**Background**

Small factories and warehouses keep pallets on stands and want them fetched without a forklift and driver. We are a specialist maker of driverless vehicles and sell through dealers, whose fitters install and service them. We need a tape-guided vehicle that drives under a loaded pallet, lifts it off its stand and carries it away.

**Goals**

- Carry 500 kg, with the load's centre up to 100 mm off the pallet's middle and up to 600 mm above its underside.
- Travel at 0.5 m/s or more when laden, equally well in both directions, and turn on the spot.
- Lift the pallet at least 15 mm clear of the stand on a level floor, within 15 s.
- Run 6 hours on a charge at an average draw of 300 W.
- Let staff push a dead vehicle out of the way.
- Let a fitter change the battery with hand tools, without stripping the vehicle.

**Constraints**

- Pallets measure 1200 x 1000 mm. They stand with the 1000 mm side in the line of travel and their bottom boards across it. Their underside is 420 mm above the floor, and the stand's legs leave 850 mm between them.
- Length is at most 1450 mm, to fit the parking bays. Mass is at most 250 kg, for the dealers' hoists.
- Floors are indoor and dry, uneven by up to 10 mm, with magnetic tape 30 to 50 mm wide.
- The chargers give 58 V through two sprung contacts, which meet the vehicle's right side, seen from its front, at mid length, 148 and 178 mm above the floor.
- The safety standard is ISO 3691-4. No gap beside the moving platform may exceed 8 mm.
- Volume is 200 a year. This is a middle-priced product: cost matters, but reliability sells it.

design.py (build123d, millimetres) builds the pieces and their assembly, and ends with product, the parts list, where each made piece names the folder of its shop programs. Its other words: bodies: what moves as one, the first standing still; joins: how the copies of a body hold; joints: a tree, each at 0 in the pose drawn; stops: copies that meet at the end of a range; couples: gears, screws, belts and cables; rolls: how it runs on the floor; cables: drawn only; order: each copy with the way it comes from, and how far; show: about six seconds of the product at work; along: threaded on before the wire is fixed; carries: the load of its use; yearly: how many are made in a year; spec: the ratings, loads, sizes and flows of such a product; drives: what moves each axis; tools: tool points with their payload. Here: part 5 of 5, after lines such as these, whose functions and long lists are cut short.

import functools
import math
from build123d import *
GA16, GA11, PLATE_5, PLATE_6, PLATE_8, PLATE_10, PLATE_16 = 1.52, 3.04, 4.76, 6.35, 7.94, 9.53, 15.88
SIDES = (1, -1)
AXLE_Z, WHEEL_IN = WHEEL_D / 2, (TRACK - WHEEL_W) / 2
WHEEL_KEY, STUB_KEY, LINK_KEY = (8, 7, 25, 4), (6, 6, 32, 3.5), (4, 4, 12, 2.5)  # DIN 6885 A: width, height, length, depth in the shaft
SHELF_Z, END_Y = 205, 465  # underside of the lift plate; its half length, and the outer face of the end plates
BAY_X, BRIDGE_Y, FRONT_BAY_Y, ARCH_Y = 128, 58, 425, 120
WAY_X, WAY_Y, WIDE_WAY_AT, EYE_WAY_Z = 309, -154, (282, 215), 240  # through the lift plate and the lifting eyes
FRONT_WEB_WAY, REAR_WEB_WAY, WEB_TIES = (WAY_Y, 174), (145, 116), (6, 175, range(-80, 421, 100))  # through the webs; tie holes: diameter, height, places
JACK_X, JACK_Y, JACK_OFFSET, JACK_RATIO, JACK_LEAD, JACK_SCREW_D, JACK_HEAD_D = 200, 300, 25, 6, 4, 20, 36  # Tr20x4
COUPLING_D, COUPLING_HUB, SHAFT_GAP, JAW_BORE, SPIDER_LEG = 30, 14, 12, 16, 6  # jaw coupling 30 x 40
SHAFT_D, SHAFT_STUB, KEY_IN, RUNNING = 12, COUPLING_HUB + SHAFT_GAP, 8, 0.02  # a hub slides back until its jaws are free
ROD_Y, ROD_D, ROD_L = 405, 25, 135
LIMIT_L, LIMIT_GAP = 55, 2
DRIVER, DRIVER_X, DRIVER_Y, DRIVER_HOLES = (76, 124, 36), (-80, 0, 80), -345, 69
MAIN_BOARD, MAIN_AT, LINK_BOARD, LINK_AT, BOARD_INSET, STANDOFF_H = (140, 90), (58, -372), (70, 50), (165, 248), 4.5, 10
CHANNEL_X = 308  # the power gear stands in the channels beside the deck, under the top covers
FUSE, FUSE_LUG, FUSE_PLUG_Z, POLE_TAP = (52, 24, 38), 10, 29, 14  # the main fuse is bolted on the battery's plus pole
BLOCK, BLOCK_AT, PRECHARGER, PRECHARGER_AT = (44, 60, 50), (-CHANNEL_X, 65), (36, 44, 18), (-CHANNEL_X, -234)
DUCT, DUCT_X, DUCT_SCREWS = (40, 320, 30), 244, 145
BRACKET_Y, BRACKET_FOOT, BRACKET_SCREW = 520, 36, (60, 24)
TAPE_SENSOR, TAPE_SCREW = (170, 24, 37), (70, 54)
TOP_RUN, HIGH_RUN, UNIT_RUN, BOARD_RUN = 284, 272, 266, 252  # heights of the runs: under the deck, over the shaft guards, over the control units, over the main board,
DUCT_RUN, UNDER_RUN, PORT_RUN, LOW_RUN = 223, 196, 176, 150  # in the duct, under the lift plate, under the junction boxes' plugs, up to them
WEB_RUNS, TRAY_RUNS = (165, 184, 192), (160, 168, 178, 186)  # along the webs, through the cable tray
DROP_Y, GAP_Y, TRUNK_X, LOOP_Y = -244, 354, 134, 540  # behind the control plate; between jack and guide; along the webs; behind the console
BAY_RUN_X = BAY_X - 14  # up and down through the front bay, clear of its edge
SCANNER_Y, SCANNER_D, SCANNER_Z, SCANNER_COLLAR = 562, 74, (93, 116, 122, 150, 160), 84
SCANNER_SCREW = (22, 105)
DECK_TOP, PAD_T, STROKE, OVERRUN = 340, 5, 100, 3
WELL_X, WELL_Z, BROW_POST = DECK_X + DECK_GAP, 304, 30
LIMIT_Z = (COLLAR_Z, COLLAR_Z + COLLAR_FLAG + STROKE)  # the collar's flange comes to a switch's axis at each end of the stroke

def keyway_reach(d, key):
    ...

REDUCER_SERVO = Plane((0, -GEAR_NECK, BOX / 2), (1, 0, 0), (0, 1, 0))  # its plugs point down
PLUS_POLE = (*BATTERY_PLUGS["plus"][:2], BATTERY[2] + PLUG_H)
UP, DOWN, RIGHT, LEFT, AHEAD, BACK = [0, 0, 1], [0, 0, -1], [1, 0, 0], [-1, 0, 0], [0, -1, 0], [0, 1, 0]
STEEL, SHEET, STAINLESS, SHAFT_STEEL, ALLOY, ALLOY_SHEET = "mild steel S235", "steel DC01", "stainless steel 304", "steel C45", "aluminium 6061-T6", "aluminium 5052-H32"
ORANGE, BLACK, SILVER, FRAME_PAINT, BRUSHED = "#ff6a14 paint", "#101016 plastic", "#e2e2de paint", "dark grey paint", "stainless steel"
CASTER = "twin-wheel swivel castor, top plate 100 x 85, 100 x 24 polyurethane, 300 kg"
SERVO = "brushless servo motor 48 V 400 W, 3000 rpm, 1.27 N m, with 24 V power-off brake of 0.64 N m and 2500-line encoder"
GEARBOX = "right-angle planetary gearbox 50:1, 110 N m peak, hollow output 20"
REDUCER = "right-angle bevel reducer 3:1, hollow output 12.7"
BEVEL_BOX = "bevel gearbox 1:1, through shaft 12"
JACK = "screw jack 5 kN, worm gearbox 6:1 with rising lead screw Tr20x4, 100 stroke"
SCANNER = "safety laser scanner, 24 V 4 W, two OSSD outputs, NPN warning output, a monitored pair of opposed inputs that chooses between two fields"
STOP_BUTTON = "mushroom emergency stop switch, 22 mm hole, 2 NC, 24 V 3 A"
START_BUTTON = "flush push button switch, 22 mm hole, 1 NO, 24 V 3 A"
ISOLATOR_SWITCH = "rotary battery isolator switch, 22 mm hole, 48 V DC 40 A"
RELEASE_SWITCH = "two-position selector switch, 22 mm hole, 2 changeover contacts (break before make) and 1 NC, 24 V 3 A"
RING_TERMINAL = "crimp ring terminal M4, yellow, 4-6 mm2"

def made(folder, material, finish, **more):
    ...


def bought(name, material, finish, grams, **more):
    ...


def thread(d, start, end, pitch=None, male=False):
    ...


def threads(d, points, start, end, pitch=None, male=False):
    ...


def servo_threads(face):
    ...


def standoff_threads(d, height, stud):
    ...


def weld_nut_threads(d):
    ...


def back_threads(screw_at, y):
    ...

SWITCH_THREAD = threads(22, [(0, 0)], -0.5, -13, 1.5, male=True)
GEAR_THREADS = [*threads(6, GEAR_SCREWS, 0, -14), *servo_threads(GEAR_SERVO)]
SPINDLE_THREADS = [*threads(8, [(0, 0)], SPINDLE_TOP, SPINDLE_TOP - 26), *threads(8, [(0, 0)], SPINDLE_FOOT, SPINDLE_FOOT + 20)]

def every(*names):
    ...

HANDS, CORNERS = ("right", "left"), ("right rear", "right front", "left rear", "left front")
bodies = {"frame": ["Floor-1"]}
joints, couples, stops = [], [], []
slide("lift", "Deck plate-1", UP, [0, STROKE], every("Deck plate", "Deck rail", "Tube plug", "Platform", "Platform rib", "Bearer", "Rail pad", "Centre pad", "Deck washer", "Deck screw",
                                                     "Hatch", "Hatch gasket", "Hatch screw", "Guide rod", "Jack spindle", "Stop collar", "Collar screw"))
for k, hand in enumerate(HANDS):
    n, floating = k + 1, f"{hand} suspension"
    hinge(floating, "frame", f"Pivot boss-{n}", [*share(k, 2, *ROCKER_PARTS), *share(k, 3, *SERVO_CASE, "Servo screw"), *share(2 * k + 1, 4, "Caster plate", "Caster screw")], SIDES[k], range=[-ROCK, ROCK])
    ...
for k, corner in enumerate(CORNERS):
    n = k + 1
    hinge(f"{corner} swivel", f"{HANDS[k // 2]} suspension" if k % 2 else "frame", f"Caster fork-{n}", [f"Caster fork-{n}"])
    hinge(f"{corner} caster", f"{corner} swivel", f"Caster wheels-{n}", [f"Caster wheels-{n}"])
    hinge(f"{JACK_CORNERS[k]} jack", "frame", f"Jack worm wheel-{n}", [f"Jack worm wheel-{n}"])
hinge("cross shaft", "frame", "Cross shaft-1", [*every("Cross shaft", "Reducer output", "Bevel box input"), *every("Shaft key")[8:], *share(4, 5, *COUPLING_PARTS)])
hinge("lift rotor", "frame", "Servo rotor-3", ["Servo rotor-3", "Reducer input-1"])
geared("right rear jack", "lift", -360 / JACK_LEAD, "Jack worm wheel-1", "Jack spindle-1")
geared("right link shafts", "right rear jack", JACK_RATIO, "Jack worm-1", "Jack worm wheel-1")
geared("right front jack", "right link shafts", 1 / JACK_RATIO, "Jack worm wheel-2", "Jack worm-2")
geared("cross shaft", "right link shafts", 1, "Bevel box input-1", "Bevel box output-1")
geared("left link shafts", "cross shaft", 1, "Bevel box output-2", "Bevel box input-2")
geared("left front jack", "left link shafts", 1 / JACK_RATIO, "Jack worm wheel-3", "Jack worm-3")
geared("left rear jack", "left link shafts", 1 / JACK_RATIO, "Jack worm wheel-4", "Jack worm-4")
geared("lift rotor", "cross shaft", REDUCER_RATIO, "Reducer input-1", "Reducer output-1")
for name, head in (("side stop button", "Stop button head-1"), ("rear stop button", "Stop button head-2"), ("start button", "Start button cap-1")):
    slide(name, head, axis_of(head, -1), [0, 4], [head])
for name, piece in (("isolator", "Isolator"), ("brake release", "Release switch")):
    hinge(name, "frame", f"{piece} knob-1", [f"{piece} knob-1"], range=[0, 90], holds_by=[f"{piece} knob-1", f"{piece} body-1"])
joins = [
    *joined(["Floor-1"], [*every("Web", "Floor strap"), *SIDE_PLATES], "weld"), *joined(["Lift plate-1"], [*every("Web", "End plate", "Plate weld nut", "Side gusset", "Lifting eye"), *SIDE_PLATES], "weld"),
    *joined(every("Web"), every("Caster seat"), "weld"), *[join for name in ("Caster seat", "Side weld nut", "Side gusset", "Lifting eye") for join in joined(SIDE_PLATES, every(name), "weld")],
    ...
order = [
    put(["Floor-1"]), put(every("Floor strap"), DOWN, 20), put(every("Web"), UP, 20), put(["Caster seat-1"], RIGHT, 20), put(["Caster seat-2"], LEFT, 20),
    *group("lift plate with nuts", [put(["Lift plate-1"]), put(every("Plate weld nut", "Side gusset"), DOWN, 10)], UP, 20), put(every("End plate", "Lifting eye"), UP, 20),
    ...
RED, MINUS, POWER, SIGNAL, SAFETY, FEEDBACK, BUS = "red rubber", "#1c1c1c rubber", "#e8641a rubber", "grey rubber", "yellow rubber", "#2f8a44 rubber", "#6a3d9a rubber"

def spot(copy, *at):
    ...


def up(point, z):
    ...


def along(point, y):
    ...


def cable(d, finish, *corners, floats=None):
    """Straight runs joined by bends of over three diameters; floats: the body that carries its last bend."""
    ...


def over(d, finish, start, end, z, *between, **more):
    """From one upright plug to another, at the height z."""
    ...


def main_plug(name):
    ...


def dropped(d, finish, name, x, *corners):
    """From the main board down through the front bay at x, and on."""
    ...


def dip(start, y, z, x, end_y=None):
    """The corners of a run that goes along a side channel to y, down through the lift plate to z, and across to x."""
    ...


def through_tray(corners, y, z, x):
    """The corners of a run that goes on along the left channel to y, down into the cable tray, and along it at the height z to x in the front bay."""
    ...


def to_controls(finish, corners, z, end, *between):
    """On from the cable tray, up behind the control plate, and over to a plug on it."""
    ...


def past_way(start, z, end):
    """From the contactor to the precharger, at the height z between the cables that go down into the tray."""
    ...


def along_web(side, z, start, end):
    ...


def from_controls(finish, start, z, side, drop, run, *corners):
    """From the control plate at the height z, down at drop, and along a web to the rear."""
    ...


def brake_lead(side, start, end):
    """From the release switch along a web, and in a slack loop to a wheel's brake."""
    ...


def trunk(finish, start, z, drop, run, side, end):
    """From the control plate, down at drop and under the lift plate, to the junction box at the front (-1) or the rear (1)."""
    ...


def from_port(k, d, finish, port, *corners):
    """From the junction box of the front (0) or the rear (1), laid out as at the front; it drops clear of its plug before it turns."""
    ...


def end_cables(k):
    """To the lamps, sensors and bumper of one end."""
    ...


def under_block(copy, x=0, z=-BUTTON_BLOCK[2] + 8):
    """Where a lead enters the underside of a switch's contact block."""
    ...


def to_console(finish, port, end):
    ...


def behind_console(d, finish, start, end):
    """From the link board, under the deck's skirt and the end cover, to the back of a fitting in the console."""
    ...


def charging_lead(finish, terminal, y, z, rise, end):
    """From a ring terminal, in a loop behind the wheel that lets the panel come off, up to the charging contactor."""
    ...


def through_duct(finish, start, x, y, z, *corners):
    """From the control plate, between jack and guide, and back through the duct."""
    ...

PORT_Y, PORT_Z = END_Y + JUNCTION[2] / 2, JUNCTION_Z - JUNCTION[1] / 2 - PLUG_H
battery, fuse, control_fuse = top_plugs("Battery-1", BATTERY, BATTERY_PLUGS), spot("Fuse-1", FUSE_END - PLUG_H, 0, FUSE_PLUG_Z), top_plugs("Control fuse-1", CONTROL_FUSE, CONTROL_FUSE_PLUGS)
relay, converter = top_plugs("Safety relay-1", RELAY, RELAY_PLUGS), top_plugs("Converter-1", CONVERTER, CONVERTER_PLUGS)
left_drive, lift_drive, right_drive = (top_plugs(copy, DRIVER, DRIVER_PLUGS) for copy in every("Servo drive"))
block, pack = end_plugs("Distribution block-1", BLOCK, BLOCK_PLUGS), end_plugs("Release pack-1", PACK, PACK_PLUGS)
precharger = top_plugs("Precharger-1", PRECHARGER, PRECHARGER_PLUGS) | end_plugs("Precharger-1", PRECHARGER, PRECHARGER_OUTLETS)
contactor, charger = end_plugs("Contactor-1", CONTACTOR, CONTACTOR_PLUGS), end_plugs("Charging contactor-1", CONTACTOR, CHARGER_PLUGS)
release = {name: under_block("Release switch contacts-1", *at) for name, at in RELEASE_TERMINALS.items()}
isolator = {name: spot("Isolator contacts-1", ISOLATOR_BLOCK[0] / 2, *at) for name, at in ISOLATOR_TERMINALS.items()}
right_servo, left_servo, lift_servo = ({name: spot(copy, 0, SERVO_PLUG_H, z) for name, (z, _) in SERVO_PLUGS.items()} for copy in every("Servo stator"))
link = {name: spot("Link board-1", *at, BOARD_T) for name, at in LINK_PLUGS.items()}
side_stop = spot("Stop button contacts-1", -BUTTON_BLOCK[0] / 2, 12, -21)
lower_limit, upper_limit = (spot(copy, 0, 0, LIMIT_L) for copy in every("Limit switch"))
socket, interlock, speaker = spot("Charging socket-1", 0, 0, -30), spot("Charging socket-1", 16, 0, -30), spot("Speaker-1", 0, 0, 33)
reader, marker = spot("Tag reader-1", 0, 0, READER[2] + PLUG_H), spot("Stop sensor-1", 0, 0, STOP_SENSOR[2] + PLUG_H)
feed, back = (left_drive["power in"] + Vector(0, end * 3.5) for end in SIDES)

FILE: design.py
# Rails
#   48 V: battery (40 Ah, 80 A peak), 40 A fuse on its plus pole, 40 A isolator, distribution block; the minus goes straight to the block. 10 mm2 single cores.
#   48 V switched: block, contactor, the three servo drives, and back to the block; 20 A at the wheels' rated power, 45 A for a second; 6 mm2, looped from drive to drive.
#     The precharger bridges the open contactor, from the 5 A fuse to a tap on the contactor's outgoing pole. Once the safety relay calls for power it fills the drives' capacitors
#     through 47 ohm (1 A), and feeds the contactor's coil when less than 3 V is left across it. Without that call its own relay is open.
#   24 V, 5 A: converter, its plus from the block through the 5 A fuse, its minus from the block; main board (3 A fuse), drives' logic, sensors, lamps; safety relay and brakes;
#     the release pack's trickle charger (30 mA).
#   24 V back-up: release pack (0.6 Ah, fused), its minus on the converter's; the two wheel brakes (0.6 A) by the release switch.
#   5 V, 1 A and 3.3 V: made on the main board and on the link board.
#   Charging, 58 V 30 A, 6 mm2: from the block, and so behind fuse and isolator, to the shrouded socket and to the two-pole charging contactor.
#     The side strips are dead until the main board, stopped at the charger's tag, closes that contactor.
# Safety relay (yellow cables; no controller lies in these lines)
#   Inputs, each on its own: two stop buttons (2 NC), two safety edges (8k2), two scanners (OSSD), the charging socket's interlock (2 NC), each wheel drive's safe speed (two channels),
#     start button as reset, the release switch's NC contact, the contactor's mirror contact.
#   Outputs: safe torque off, two channels looped through the drives; each servo's brake (24 V 0.3 A); the contactor's coil, by the precharger; the scanners' opposed field inputs.
#   A stop gives the drives 0.6 s (170 mm) to brake into the battery; then torque and brakes' supply are cut together. After a scanner's stop the vehicle goes on when the field is clear.
#   A stop button, a bumper or a plug in the charging socket also drops the contactor, and is latched until it is gone and start is pressed; a mirror contact that stays open bars the reset.
#   Fields: both scanners always guard, whichever way the vehicle runs, and their field is as wide as a pallet, laden or not. It narrows to the body's width, for a stand, only while
#     both wheel drives confirm 0.1 m/s or less. The main board can only ask for that: with its request lost the field stays wide, and with it stuck the field widens above that speed.
#   Each wheel brake hangs on the common of a changeover contact of the release switch: at rest on its own output of the relay, turned on the release pack, with those outputs cut off
#     and the relay held in stop. So a dead vehicle can be pushed.
# Loads and inputs
#   Each servo (10 A, 30 A peak): its own drive, by the orange cable; its encoder by the green one. Drives: CAN and 24 V from the main board, violet cable, looped.
#   Tape sensors, tag reader, battery, link board: RS485. Stop sensor, lift limits, scanners' warning fields, the relay's state and its word of a charging plug: main board inputs.
#   Lamps (35 mA each), charging contactor, run and docking requests: main board, low side. Speaker: main board amplifier. Screen (5 V) and antenna: link board.
# The ties that hold the cables to duct, tray, guards and webs are not drawn
cables = [
    # Battery and left channel
    cable(7, RED, fuse, fuse - Vector(16, 0), *[(x, 230, z) for x, z in ((-250, fuse.Z), (-250, 184), (-CHANNEL_X, 184), (-CHANNEL_X, isolator["in"].Z))], isolator["in"]),
    cable(7, RED, isolator["out"], along(isolator["out"], 250), along(block["plus"], 170), block["plus"]),
    cable(7, MINUS, battery["minus"], up(battery["minus"], HIGH_RUN), (-250, 216, HIGH_RUN), *dip(block["minus"], 216, 184, -250)[::-1]),
    cable(6, RED, block["feed"], contactor["in"]),
    cable(6, RED, *through_tray([contactor["out"]], WAY_Y + 7, TRAY_RUNS[1], -108), (-108, -360, TRAY_RUNS[1]), up(feed, TRAY_RUNS[1]), feed),
    cable(6, MINUS, *through_tray([block["return"]], WAY_Y + 7, TRAY_RUNS[0], -118), (-118, -375, TRAY_RUNS[0]), up(back, TRAY_RUNS[0]), back),
    cable(4, RED, block["control plus"], along(block["control plus"], PRECHARGER_AT[1] + 30), up(control_fuse["in"], block["control plus"].Z), control_fuse["in"]),
    over(4, RED, control_fuse["precharger"], precharger["supply"], UNIT_RUN),
    cable(4, RED, *past_way(contactor["out tap"], 232, precharger["drives"])), cable(4, SAFETY, *past_way(contactor["coil"], 224, precharger["coil"])),
    to_controls(RED, through_tray([control_fuse["converter"], up(control_fuse["converter"], UNIT_RUN)], WAY_Y - 16, TRAY_RUNS[3], -BAY_RUN_X), UNIT_RUN, converter["plus"], (-BAY_RUN_X, -330)),
    to_controls(MINUS, through_tray([block["control minus"]], WAY_Y - 1, TRAY_RUNS[3], -BAY_RUN_X), TOP_RUN, converter["minus"]),
    to_controls(SAFETY, through_tray([side_stop, along(side_stop, -340), side_stop + Vector(-15, 90)], WAY_Y - 16, TRAY_RUNS[2], 8 - BAY_RUN_X), UNIT_RUN, relay["stop"]),
    to_controls(SAFETY, through_tray([precharger["relay"], up(precharger["relay"], BOARD_RUN)], WAY_Y - 8, TRAY_RUNS[2], 16 - BAY_RUN_X), UNIT_RUN, relay["coil"]),
    to_controls(SAFETY, through_tray([contactor["mirror"]], WAY_Y + 15, TRAY_RUNS[2], 24 - BAY_RUN_X), UNIT_RUN, relay["mirror"]),
    # Control plate and drives
    over(5, RED, converter["board"], main_plug("supply"), HIGH_RUN), over(4, RED, converter["relay"], relay["supply"], UNIT_RUN), over(5, SIGNAL, relay["board"], main_plug("relay"), UNIT_RUN),
    dropped(5, BUS, "drives", BAY_RUN_X, (BAY_RUN_X, DROP_Y, 170), up(right_drive["bus in"], 170), right_drive["bus in"]),
    cable(5, SAFETY, relay["drives"], up(relay["drives"], UNIT_RUN), *[(-54, y, z) for y, z in ((DROP_Y, UNIT_RUN), (DROP_Y, 125), (DRIVER_Y + 20, 125))], up(left_drive["safe in"], 125), left_drive["safe in"]),
    *[over(d, finish, first[f"{name} out"], second[f"{name} in"], z) for d, finish, name, z, drives in (
        (9, POWER, "power", 110, (left_drive, lift_drive, right_drive)), (5, SAFETY, "safe", 96, (left_drive, lift_drive, right_drive)), (5, BUS, "bus", 96, (right_drive, lift_drive, left_drive)))
      for first, second in zip(drives, drives[1:])],
    *[lead for hand, drive, servo in zip(HANDS, (right_drive, left_drive), (right_servo, left_servo)) for lead in (
        over(7, POWER, drive["motor"], servo["motor"], 176, (servo["motor"].X - 16, -195), floats=f"{hand} suspension"),
        over(5, FEEDBACK, drive["encoder"], servo["encoder"], 156, floats=f"{hand} suspension"))],
    over(7, POWER, lift_drive["motor"], lift_servo["motor"], 110), over(5, FEEDBACK, lift_drive["encoder"], lift_servo["encoder"], 140),
    cable(4, SAFETY, relay["lift brake"], up(relay["lift brake"], UNIT_RUN), (-44, DROP_Y, UNIT_RUN), (-44, DROP_Y, 170), up(lift_servo["brake"], 170), lift_servo["brake"]),
    # Wheel brakes and their release
    from_controls(SAFETY, relay["wheel brakes"], TOP_RUN, -1, -104, WEB_RUNS[1], up(release["relay"], WEB_RUNS[1]), release["relay"]),
    *[brake_lead(side, release[f"{hand} brake"], servo["brake"]) for side, hand, servo in zip(SIDES, HANDS, (right_servo, left_servo))],
    from_controls(RED, converter["pack"], TOP_RUN + 6, 1, -104, WEB_RUNS[1], up(pack["charge"], WEB_RUNS[1]), pack["charge"]),
    cable(4, RED, pack["out"], up(pack["out"], SHELF_Z), (90, LOOP_Y - 25, SHELF_Z), up(release["pack"], SHELF_Z), release["pack"]),
    to_console(SAFETY, "release", release["stop"]),
    # Sensors in the floor and on the lift
    dropped(4, SIGNAL, "speaker", 24, (24, DROP_Y, 85), up(speaker, 85), speaker),
    dropped(4, SIGNAL, "reader", 36, (36, DROP_Y, UNDER_RUN), (36, BRIDGE_Y, UNDER_RUN), up(reader, UNDER_RUN), reader),
    dropped(4, SIGNAL, "marker", 46, (46, DROP_Y, UNDER_RUN), (46, BRIDGE_Y, UNDER_RUN), *[(x, REAR_WEB_WAY[0], 104) for x in (100, JACK_X)], up(marker, 104), marker),
    dropped(4, SIGNAL, "upper", 98, (98, DROP_Y, upper_limit.Z), (98, -JACK_Y, upper_limit.Z), upper_limit),
    dropped(4, SIGNAL, "lower", 106, (106, DROP_Y, 140), (106, -JACK_Y, 125), (106, -JACK_Y, lower_limit.Z), lower_limit),
    # Charging
    cable(9, POWER, *dip(block["charge"], 204, 124, -JACK_X, REAR_WEB_WAY[0]), *dip(charger["battery"], 222, 124, JACK_X, REAR_WEB_WAY[0])[::-1]),
    charging_lead(RED, "Ring terminal-1", 165, AXLE_Z, 214, charger["plus"]), charging_lead(MINUS, "Ring terminal-2", 150, AXLE_Z - 12, 228, charger["minus"]),
    cable(8, POWER, socket, socket - Vector(30, 0), along(charger["socket"], GAP_Y), charger["socket"]),
    through_duct(SAFETY, relay["socket"], DUCT_X, -GAP_Y, HIGH_RUN + 7, *[(x, 197, z) for x, z in ((DUCT_X, DUCT_RUN), (DUCT_X + 6, 182), (CHANNEL_X, 182), (CHANNEL_X, UNIT_RUN))],
                 up(interlock - Vector(22, 0), UNIT_RUN), interlock - Vector(22, 0), interlock),
    through_duct(SIGNAL, main_plug("charger"), DUCT_X + 6, -GAP_Y - 4, HIGH_RUN + 2, (DUCT_X + 6, 205, DUCT_RUN), *dip(charger["coil"], 205, 190, DUCT_X + 6)[::-1]),
    through_duct(SIGNAL, main_plug("battery"), DUCT_X - 6, 4 - GAP_Y, UNIT_RUN, (DUCT_X - 6, 165, DUCT_RUN), (DUCT_X - 6, battery["management"].Y, HIGH_RUN), up(battery["management"], HIGH_RUN), battery["management"]),
    # To the two ends: safety on the left, signals on the right
    *[trunk(finish, start, HIGH_RUN, (x, DROP_Y + 6), [(x, -FRONT_BAY_Y, UNDER_RUN - 6)], side, -1) for finish, start, x, side in ((SAFETY, relay["front"], -34, -1), (SIGNAL, main_plug("front"), 60, 1))],
    *[trunk(finish, start, TOP_RUN - 8 * (side < 0), (side * BAY_RUN_X, -120), along_web(side, WEB_RUNS[0], -80, ROD_Y + 38), side, 1) for finish, start, side in ((SAFETY, relay["rear"], -1), (SIGNAL, main_plug("rear"), 1))],
    *end_cables(0), *end_cables(1),
    to_console(SAFETY, "stop", under_block("Stop button contacts-2")), to_console(SAFETY, "start", under_block("Start button contacts-1")),
    from_port(1, 4, SIGNAL, "link", (90, -PORT_Y - 28, PORT_RUN + 10), (112, -PORT_Y - 16, UNDER_RUN + 16), *[(-link["bus"].X, -link["bus"].Y - y, link["bus"].Z) for y in (16, 0)]),
    behind_console(4, SIGNAL, link["screen"], spot("Touch screen-1", 0, 0, -26)), behind_console(2, MINUS, link["antenna"], spot("Antenna-1", 0, 0, -14)),
]

product = {
    "name": "Tape-guided latent lifting pallet AGV",
    "yearly": 200,
    "pieces": {
        "Floor": made("floor", STEEL, FRAME_PAINT),
        "Floor strap": made("floor_strap", STEEL, FRAME_PAINT),
        "Web": made("web", STEEL, FRAME_PAINT, threads=threads(12, [(-JACK_Y, z) for z in LIMIT_Z], -PLATE_5 / 2, PLATE_5 / 2, 1)),
        "Caster seat": made("caster_seat", STEEL, FRAME_PAINT),
        "Lift plate": made("lift_plate", STEEL, FRAME_PAINT),
        "Side gusset": made("side_gusset", STEEL, FRAME_PAINT),
        "Plate weld nut": bought("hexagon weld nut DIN 929 M8, unplated", "steel", FRAME_PAINT, 6, threads=weld_nut_threads(8)),
        "Right side plate": made("right_side_plate", STEEL, FRAME_PAINT),
        "Left side plate": made("left_side_plate", STEEL, FRAME_PAINT),
        "Side weld nut": bought("hexagon weld nut DIN 929 M5, unplated", "steel", FRAME_PAINT, 2, threads=weld_nut_threads(5)),
        "Pocket tube": made("pocket_tube", STEEL, FRAME_PAINT),
        "Pocket floor": made("pocket_floor", STEEL, FRAME_PAINT),
        "End plate": made("end_plate", STEEL, FRAME_PAINT),
        "Lifting eye": made("lifting_eye", STEEL, FRAME_PAINT),
        "Caster plate": bought(CASTER, "steel", "zinc steel", 420),
        "Caster fork": bought(CASTER, "steel", "zinc steel", 650),
        "Caster wheels": bought(CASTER, "polyurethane", "#8a2a1c plastic", 900),
        "Caster screw": {"bought": "ISO4762 M8x16"},
        "Carrier": made("carrier", STEEL, "zinc steel"),
        "Rocker seat": made("rocker_seat", STEEL, "zinc steel"),
        "Fork base": made("fork_base", STEEL, "zinc steel"),
        "Pivot cheek": made("pivot_cheek", STEEL, "zinc steel"),
        "Fork screw": {"bought": "ISO4762 M8x16"},
        "Pivot boss": made("pivot_boss", STEEL, "zinc steel"),
        "Pivot bush": bought("flanged sintered bronze bush ISO 2795, 25 x 32 x 25, flange 39 x 3.5", "sintered bronze", "bronze", 62),
        "Pivot pin": made("pivot_pin", SHAFT_STEEL, "blackened steel"),
        "Pin screw": {"bought": "ISO4762 M6x16"},
        "Bump stop": made("bump_stop", "rubber", "black rubber"),
        "Bearing housing": made("bearing_housing", ALLOY, "aluminium"),
        "Housing screw": {"bought": "ISO4762 M6x30"},
        "Bearing outer ring": {"bought": "BEARING 6205"},
        "Bearing inner ring": {"bought": "BEARING 6205"},
        "Bearing spacer": made("bearing_spacer", STEEL, "blackened steel"),
        "Axle": made("axle", "alloy steel 42CrMo4", "blackened steel"),
        "Circlip": bought("shaft circlip DIN 471 25 x 1.2, groove 23.9 x 1.3", "spring steel", "blackened steel", 2, flexible=True),
        "Wheel key": bought("parallel key DIN6885 A 8 x 7 x 25, steel C45", "steel C45", "ground steel", 10),
        "Axle key": bought("parallel key DIN6885 A 6 x 6 x 32, steel C45", "steel C45", "ground steel", 9),
        "Wheel hub": made("wheel_hub", SHAFT_STEEL, "blackened steel"),
        "Tread": made("tread", "rubber", "#8a2a1c rubber"),
        "Wheel washer": made("wheel_washer", STEEL, "zinc steel"),
        "Wheel screw": {"bought": "ISO4762 M8x20"},
        "Gearbox case": bought(GEARBOX, "aluminium", "aluminium", 2300, threads=GEAR_THREADS),
        "Gearbox output": bought(GEARBOX, "steel", "ground steel", 700),
        "Gearbox input": bought(GEARBOX, "steel", "ground steel", 130),
        "Gearbox screw": {"bought": "ISO4762 M6x80"},
        "Servo stator": bought(SERVO, "aluminium", "black paint", 850),
        "Servo rotor": bought(SERVO, "steel", "ground steel", 480),
        "Servo brake": bought(SERVO, "steel", "dark grey paint", 420),
        "Servo encoder": bought(SERVO, "pa6", "red plastic", 90),
        "Servo screw": {"bought": "ISO4762 M5x16"},
        "Reducer case": bought(REDUCER, "aluminium", "aluminium", 900, threads=servo_threads(REDUCER_SERVO)),
        "Reducer output": bought(REDUCER, "steel", "ground steel", 140),
        "Reducer input": bought(REDUCER, "steel", "ground steel", 130),
        "Cross shaft": made("cross_shaft", SHAFT_STEEL, "blackened steel"),
        "Bevel box case": bought(BEVEL_BOX, "aluminium", "aluminium", 700),
        "Bevel box input": bought(BEVEL_BOX, "steel", "ground steel", 60),
        "Bevel box output": bought(BEVEL_BOX, "steel", "ground steel", 140),
        "Box screw": {"bought": "ISO4762 M6x70"},
        "Link shaft": made("link_shaft", SHAFT_STEEL, "blackened steel"),
        "Shaft key": bought("parallel key DIN6885 A 4 x 4 x 12, steel C45", "steel C45", "ground steel", 1.4),
        "Coupling": bought("jaw coupling hub, 30 across, bore 12 with keyway", "aluminium", "aluminium", 26, threads=[thread(4, (keyway_reach(SHAFT_D, LINK_KEY), 0, -KEY_IN), (COUPLING_D / 2, 0, -KEY_IN))]),
        "Coupling spider": bought("jaw coupling spider, 30 across, polyurethane 92 Shore A, 7.5 N m", "polyurethane", "yellow rubber", 4),
        "Coupling set screw": {"bought": "ISO4026 M4x6"},
        "Jack housing": bought(JACK, "cast iron", "#27508c paint", 1900),
        "Jack cap": bought(JACK, "pa6", "black plastic", 5),
        "Jack worm": bought(JACK, "steel", "ground steel", 160),
        "Jack worm wheel": bought(JACK, "bronze", "bronze", 150),
        "Jack spindle": bought(JACK, "steel", "ground steel", 520, threads=SPINDLE_THREADS),
        "Jack thrust bearing": bought(JACK, "bearing steel", "ground steel", 35),
        "Jack washer": {"bought": "ISO7089 M8"},
        "Jack bolt": {"bought": "ISO4762 M8x80"},
        "Shaft guard": made("shaft_guard", SHEET, "zinc steel"),
        "Guard screw": {"bought": "ISO7380 M4x6"},
        "Stop collar": made("stop_collar", "free-cutting steel 11SMnPb30", "zinc steel"),
        "Collar screw": {"bought": "ISO4762 M8x25"},
        "Guide sleeve": made("guide_sleeve", ALLOY, "aluminium"),
        "Guide bush": bought("sintered bronze bush 25 x 32 x 20", "sintered bronze", "bronze", 42),
        "Rod wiper": bought("rod wiper 25 x 35 x 6, NBR", "rubber NBR", "black rubber", 3),
        "Sleeve screw": {"bought": "ISO4762 M6x16"},
        "Guide rod": made("guide_rod", SHAFT_STEEL, "chrome"),
        "Limit switch": bought("inductive proximity switch M12 x 1, 4 mm, 24 V NPN", "brass", "nickel", 30, threads=threads(12, [(0, 0)], 0, LIMIT_L - 8, 1, male=True)),
        "Limit switch nut": {"bought": "ISO4035 M12x1"},
        "Deck plate": made("deck_plate", STAINLESS, BRUSHED),
        "Deck rail": made("deck_rail", STAINLESS, BRUSHED),
        "Tube plug": bought("square tube plug 1 1/4 in, ribbed", "LDPE", "grey plastic", 6),
        "Platform": made("platform", STAINLESS, BRUSHED),
        "Platform rib": made("platform_rib", STAINLESS, BRUSHED),
        "Bearer": made("bearer", STAINLESS, BRUSHED),
        "Hatch": made("hatch", STAINLESS, BRUSHED),
        "Hatch gasket": made("hatch_gasket", "rubber", "black rubber"),
        "Hatch screw": {"bought": "ISO7380 M4x10"},
        "Rail pad": made("rail_pad", "rubber", "#dcdcd4 rubber"),
        "Centre pad": made("centre_pad", "rubber", "#3c3a3c rubber"),
        "Deck washer": {"bought": "ISO7089 M8"},
        "Deck screw": {"bought": "ISO7380 M8x30"},
        "Top cover": made("top_cover", STAINLESS, BRUSHED),
        "Eye cap": bought("rectangular blanking grommet 80 x 34", "rubber EPDM", "#3c3a3c rubber", 8),
        "End cover": made("end_cover", STAINLESS, BRUSHED),
        "End cover screw": {"bought": "ISO7380 M5x8"},
        "Post screw": {"bought": "ISO7380 M5x8"},
        "Cover screw": {"bought": "ISO7380 M5x10"},
        "Right panel": made("right_panel", SHEET, ORANGE),
        "Left panel": made("left_panel", SHEET, ORANGE),
        "Panel screw": {"bought": "ISO7380 M5x10", "finish": ORANGE},
        "Front mask": made("front_mask", "ABS", ORANGE),
        "Rear mask": made("rear_mask", "ABS", ORANGE),
        "Brow post": bought("female-female hexagon standoff M5 x 30, 8 across flats, steel", "steel", "zinc steel", 9, threads=threads(5, [(0, 0)], 0, BROW_POST)),
        "Mask screw": {"bought": "ISO7380 M5x12", "finish": ORANGE},
        "Fascia": made("fascia", "ABS", BLACK),
        "Right bezel": made("right_bezel", "PA12", SILVER),
        "Left bezel": made("left_bezel", "PA12", SILVER),
        "Right lamp housing": made("right_lamp_housing", "PA12", BLACK),
        "Left lamp housing": made("left_lamp_housing", "PA12", BLACK),
        "Lamp screw": {"bought": "TAPPING 2.2x9.5"},
        "Lamp board": made("lamp_board", "FR4", "black plastic"),
        "LED": bought("LED 10 mm, blue, diffused, 20 mA", "epoxy", "#2a3cff plastic", 1),
        "Lamp board screw": {"bought": "TAPPING 2.2x6.5"},
        "Bumper": made("bumper", "foam", "#a9b1b1 plastic"),
        "Bumper end": made("bumper_end", "foam", "#1c1c22 plastic"),
        "Bumper carrier": made("bumper_carrier", STEEL, FRAME_PAINT),
        "Bumper foot": made("bumper_foot", STEEL, FRAME_PAINT),
        "Safety edge": bought("ribbon safety switch 14 x 4 x 635, normally open, with 8k2 end resistor, 24 V", "PVC", "yellow plastic", 49),
        "Cable bush": bought("push-in cable bush, 8 hole, 4 cable", "rubber EPDM", "black rubber", 1),
        "Bumper screw": {"bought": "ISO7380 M6x12"},
        "Sensor bracket": made("sensor_bracket", ALLOY_SHEET, "black anodised aluminium"),
        "Bracket screw": {"bought": "ISO7380 M4x8"},
        "Tape sensor": bought("magnetic tape guide sensor, 16 points, 24 V 2 W, RS485", "aluminium", "blue paint", 220, threads=back_threads(TAPE_SCREW, 0)),
        "Scanner body": bought(SCANNER, "aluminium", "#2a2a2e paint", 210, threads=back_threads(SCANNER_SCREW, SCANNER_Y - BRACKET_Y)),
        "Scanner collar": bought(SCANNER, "aluminium", "#e8e4dc paint", 40),
        "Scanner window": bought(SCANNER, "PC", "#0c0c12 plastic", 90),
        "Sensor screw": {"bought": "ISO4762 M4x10"},
        "Junction box": bought("passive junction box, 11 ports M12, 24 V 4 A", "PBT", "yellow plastic", 260),
        "Junction screw": {"bought": "ISO7380 M4x8"},
        "Release pack": bought("NiMH back-up battery pack 24 V 0.6 Ah with step-up trickle charger and fuse", "ABS", "black plastic", 240),
        "Pack screw": {"bought": "ISO7380 M4x8"},
        "Sensor plate": made("sensor_plate", "acetal (POM)", BLACK),
        "Sensor plate screw": {"bought": "ISO10642 M4x8"},
        "Floor sensor screw": {"bought": "ISO10642 M4x12", "finish": "brass"},
        "Floor sensor nut": {"bought": "ISO4032 M4", "finish": "brass"},
        "Tag reader": bought("RFID tag reader 125 kHz, 24 V 1 W, RS485", "ABS", "grey plastic", 130),
        "Stop sensor": bought("magnetic marker sensor, 24 V NPN", "ABS", "blue plastic", 50),
        "Speaker": bought("loudspeaker 66 square, 8 ohm, 5 W", "steel", "black paint", 150),
        "Floor unit screw": {"bought": "ISO7380 M4x8"},
        "Thermal pad": bought("thermal pad 76 x 150 x 0.5, 3 W/mK", "silicone", "#7fa6c8 rubber", 14),
        "Servo drive": bought("low-voltage servo drive 48 V, 12 A, 30 A peak, CANopen, with two-channel safe torque off and two-channel safe speed output", "aluminium", "black paint", 420),
        "Drive screw": {"bought": "ISO4762 M4x8"},
        "Contactor": bought("DC contactor 48 V 50 A with mirror contact, coil 24 V 2 W", "PA6-GF30", "black plastic", 300),
        "Precharger": bought("contactor precharge module 48 V, 47 ohm behind its own relay, control and coil output 24 V", "ABS", "grey plastic", 60),
        "Charging contactor": bought("two-pole DC contactor 60 V 40 A, coil 24 V 2 W", "PA6-GF30", "black plastic", 300),
        "Distribution block": bought("two-pole distribution block 100 A, finger safe", "PA6", "grey plastic", 150),
        "Fuse": bought("battery terminal fuse (MRBF) 40 A 58 V in its insulated holder, for an M8 pole", "PA6-GF30", "red plastic", 70),
        "Fuse screw": {"bought": "ISO4762 M8x20"},
        "Control fuse": bought("blade fuse 5 A 58 V in its holder", "PA6-GF30", "black plastic", 25),
        "Power screw": {"bought": "ISO4762 M5x10"},
        "Wiring duct": bought("slotted wiring duct 40 x 30 x 320", "PVC", "grey plastic", 80),
        "Duct screw": {"bought": "ISO7380 M4x8"},
        "Cable tray": made("cable_tray", SHEET, "zinc steel"),
        "Cable tray screw": {"bought": "ISO7380 M4x6"},
        "Grommet": bought("open push-in cable grommet for a 44 x 44 cut-out", "rubber EPDM", "black rubber", 5),
        "Wide grommet": bought("open push-in cable grommet for an 88 x 50 cut-out", "rubber EPDM", "black rubber", 9),
        "Control plate": made("control_plate", ALLOY_SHEET, "aluminium"),
        "Control plate screw": {"bought": "ISO4762 M6x12"},
        "Safety relay": bought("configurable safety relay, 24 V 5 W, with OSSD and 8k2 edge inputs and delayed 2 A outputs", "PA6", "yellow plastic", 240),
        "Converter": bought("DC-DC converter 48 V to 24 V 5 A, fused", "aluminium", "aluminium", 260),
        "Unit screw": {"bought": "ISO7380 M4x8"},
        "Board standoff": bought("brass board spacer M3 x 10, male-female", "brass", "brass", 2, threads=standoff_threads(3, STANDOFF_H, 6)),
        "Main board": made("main_board", "FR4", "green plastic"),
        "Link board": made("link_board", "FR4", "green plastic"),
        "Board screw": {"bought": "ISO7045 M3x6"},
        "Battery tray": made("battery_tray", SHEET, "zinc steel"),
        "Tray screw": {"bought": "ISO7380 M4x6"},
        "Battery": bought("LiFePO4 battery pack 48 V 40 Ah with protection board and thermistor", "steel", "#2f5fa8 paint", 20000, threads=threads(8, [PLUS_POLE[:2]], PLUS_POLE[2], PLUS_POLE[2] - POLE_TAP)),
        "Battery strap": made("battery_strap", STEEL, "zinc steel"),
        "Strap pad": bought("self-adhesive EPDM foam strip 20 x 6, 200 long", "foam", "black rubber", 4),
        "Strap screw": {"bought": "ISO4762 M6x10"},
        "Charging block": made("charging_block", "acetal (POM)", BLACK),
        "Charging strip": made("charging_strip", "copper", "#8a6a3c copper"),
        "Contact post": made("contact_post", "copper", "#8a6a3c copper"),
        "Strip screw": {"bought": "ISO10642 M4x16"},
        "Strip nut": {"bought": "ISO4032 M4"},
        "Terminal screw": {"bought": "ISO4762 M4x8"},
        "Terminal washer": {"bought": "DIN137 M4"},
        "Ring terminal": bought(RING_TERMINAL, "copper, tinned", "tin", 1.5),
        "Terminal sleeve": bought(RING_TERMINAL, "pvc", "yellow plastic", 0.2),
        "Block screw": {"bought": "ISO10642 M4x16"},
        "Block nut": {"bought": "ISO4032 M4"},
        "Charging socket": bought("two-pole panel charging socket 58 V 30 A with dust flap and two interlock contacts that the plug opens", "PA6", BLACK, 70),
        "Socket screw": {"bought": "ISO7380 M4x10", "finish": BLACK},
        "Socket nut": {"bought": "ISO4032 M4"},
        "Console": made("console", "PA12", BLACK),
        "Console screw": {"bought": "TAPPING 2.9x9.5"},
        "Touch screen": bought("serial touch screen 3.5 in, 5 V 1.5 W, with adhesive gasket", "ABS", "#24405c plastic", 140),
        "Antenna": bought("puck antenna 2.4 GHz, M12 x 1 stud", "ABS", "black plastic", 25, threads=threads(12, [(0, 0)], 0, -14, 1, male=True)),
        "Antenna nut": {"bought": "ISO4035 M12x1"},
        "Stop button body": bought(STOP_BUTTON, "pa6", "black plastic", 14, threads=SWITCH_THREAD),
        "Stop button head": bought(STOP_BUTTON, "pa6", "red plastic", 12),
        "Stop button nut": bought(STOP_BUTTON, "pa6", "grey plastic", 4, threads=threads(22, [(0, 0)], 0, 6, 1.5)),
        "Stop button contacts": bought(STOP_BUTTON, "pa6", "grey plastic", 30),
        "Start button body": bought(START_BUTTON, "pa6", "black plastic", 14, threads=SWITCH_THREAD),
        "Start button cap": bought(START_BUTTON, "pa6", "green plastic", 12),
        "Start button nut": bought(START_BUTTON, "pa6", "grey plastic", 4, threads=threads(22, [(0, 0)], 0, 6, 1.5)),
        "Start button contacts": bought(START_BUTTON, "pa6", "grey plastic", 30),
        "Release switch body": bought(RELEASE_SWITCH, "pa6", "black plastic", 14, threads=SWITCH_THREAD),
        "Release switch knob": bought(RELEASE_SWITCH, "pa6", "yellow plastic", 8),
        "Release switch nut": bought(RELEASE_SWITCH, "pa6", "grey plastic", 4, threads=threads(22, [(0, 0)], 0, 6, 1.5)),
        "Release switch contacts": bought(RELEASE_SWITCH, "pa6", "grey plastic", 30),
        "Isolator body": bought(ISOLATOR_SWITCH, "pa6", "black plastic", 14, threads=SWITCH_THREAD),
        "Isolator knob": bought(ISOLATOR_SWITCH, "pa6", "red plastic", 12),
        "Isolator nut": bought(ISOLATOR_SWITCH, "pa6", "grey plastic", 4, threads=threads(22, [(0, 0)], 0, 6, 1.5)),
        "Isolator contacts": bought(ISOLATOR_SWITCH, "pa6", "grey plastic", 120),
    },
    "bodies": bodies,
    "joins": joins,
    "joints": joints,
    "stops": stops,
    "couples": couples,
    "rolls": {"along": AHEAD, "wheels": [*[[f"{hand} wheel", f"Tread-{k + 1}"] for k, hand in enumerate(HANDS)], *[[f"{corner} caster", f"Caster wheels-{k + 1}"] for k, corner in enumerate(CORNERS)]]},
    "drives": [
        *[{"joint": f"{hand} wheel", "by": [f"Servo stator-{k + 1}", f"Servo rotor-{k + 1}"], "rated": 50, "peak": 110, "speed": 360, "brake": True} for k, hand in enumerate(HANDS)],
        {"joint": "lift", "by": ["Servo stator-3", "Servo rotor-3"], "rated": 8000, "peak": 16000, "speed": 10, "brake": True},  # 1.27 N m x 18 on a lead of 4 at 25% gives 9 kN
    ],
    "tools": [{"on": "Platform-1", "at": [0, 0, DECK_TOP], "payload_kg": 500}],  # the pallet is taken crosswise, its 1000 side along the rails, with the load's centre within 100 of the deck's
    "carries": [{"on": every("Deck rail"), "newtons": 4900}],
    "cables": cables,
    "order": order,
    "show": [
        {"move": {"roll": 600}, "seconds": 1.5},
        {"move": {"lift": STROKE}, "seconds": 2},
        {"light": True, "seconds": 0.5},
        {"move": {"roll": 0}, "seconds": 1.5},
        {"move": {"lift": 0}, "seconds": 1.5},
    ],
    "spec": {"size": [734, 1304, DECK_TOP], "grams": 200000, "volts": 48, "watts": 300, "run_hours": 6},
}
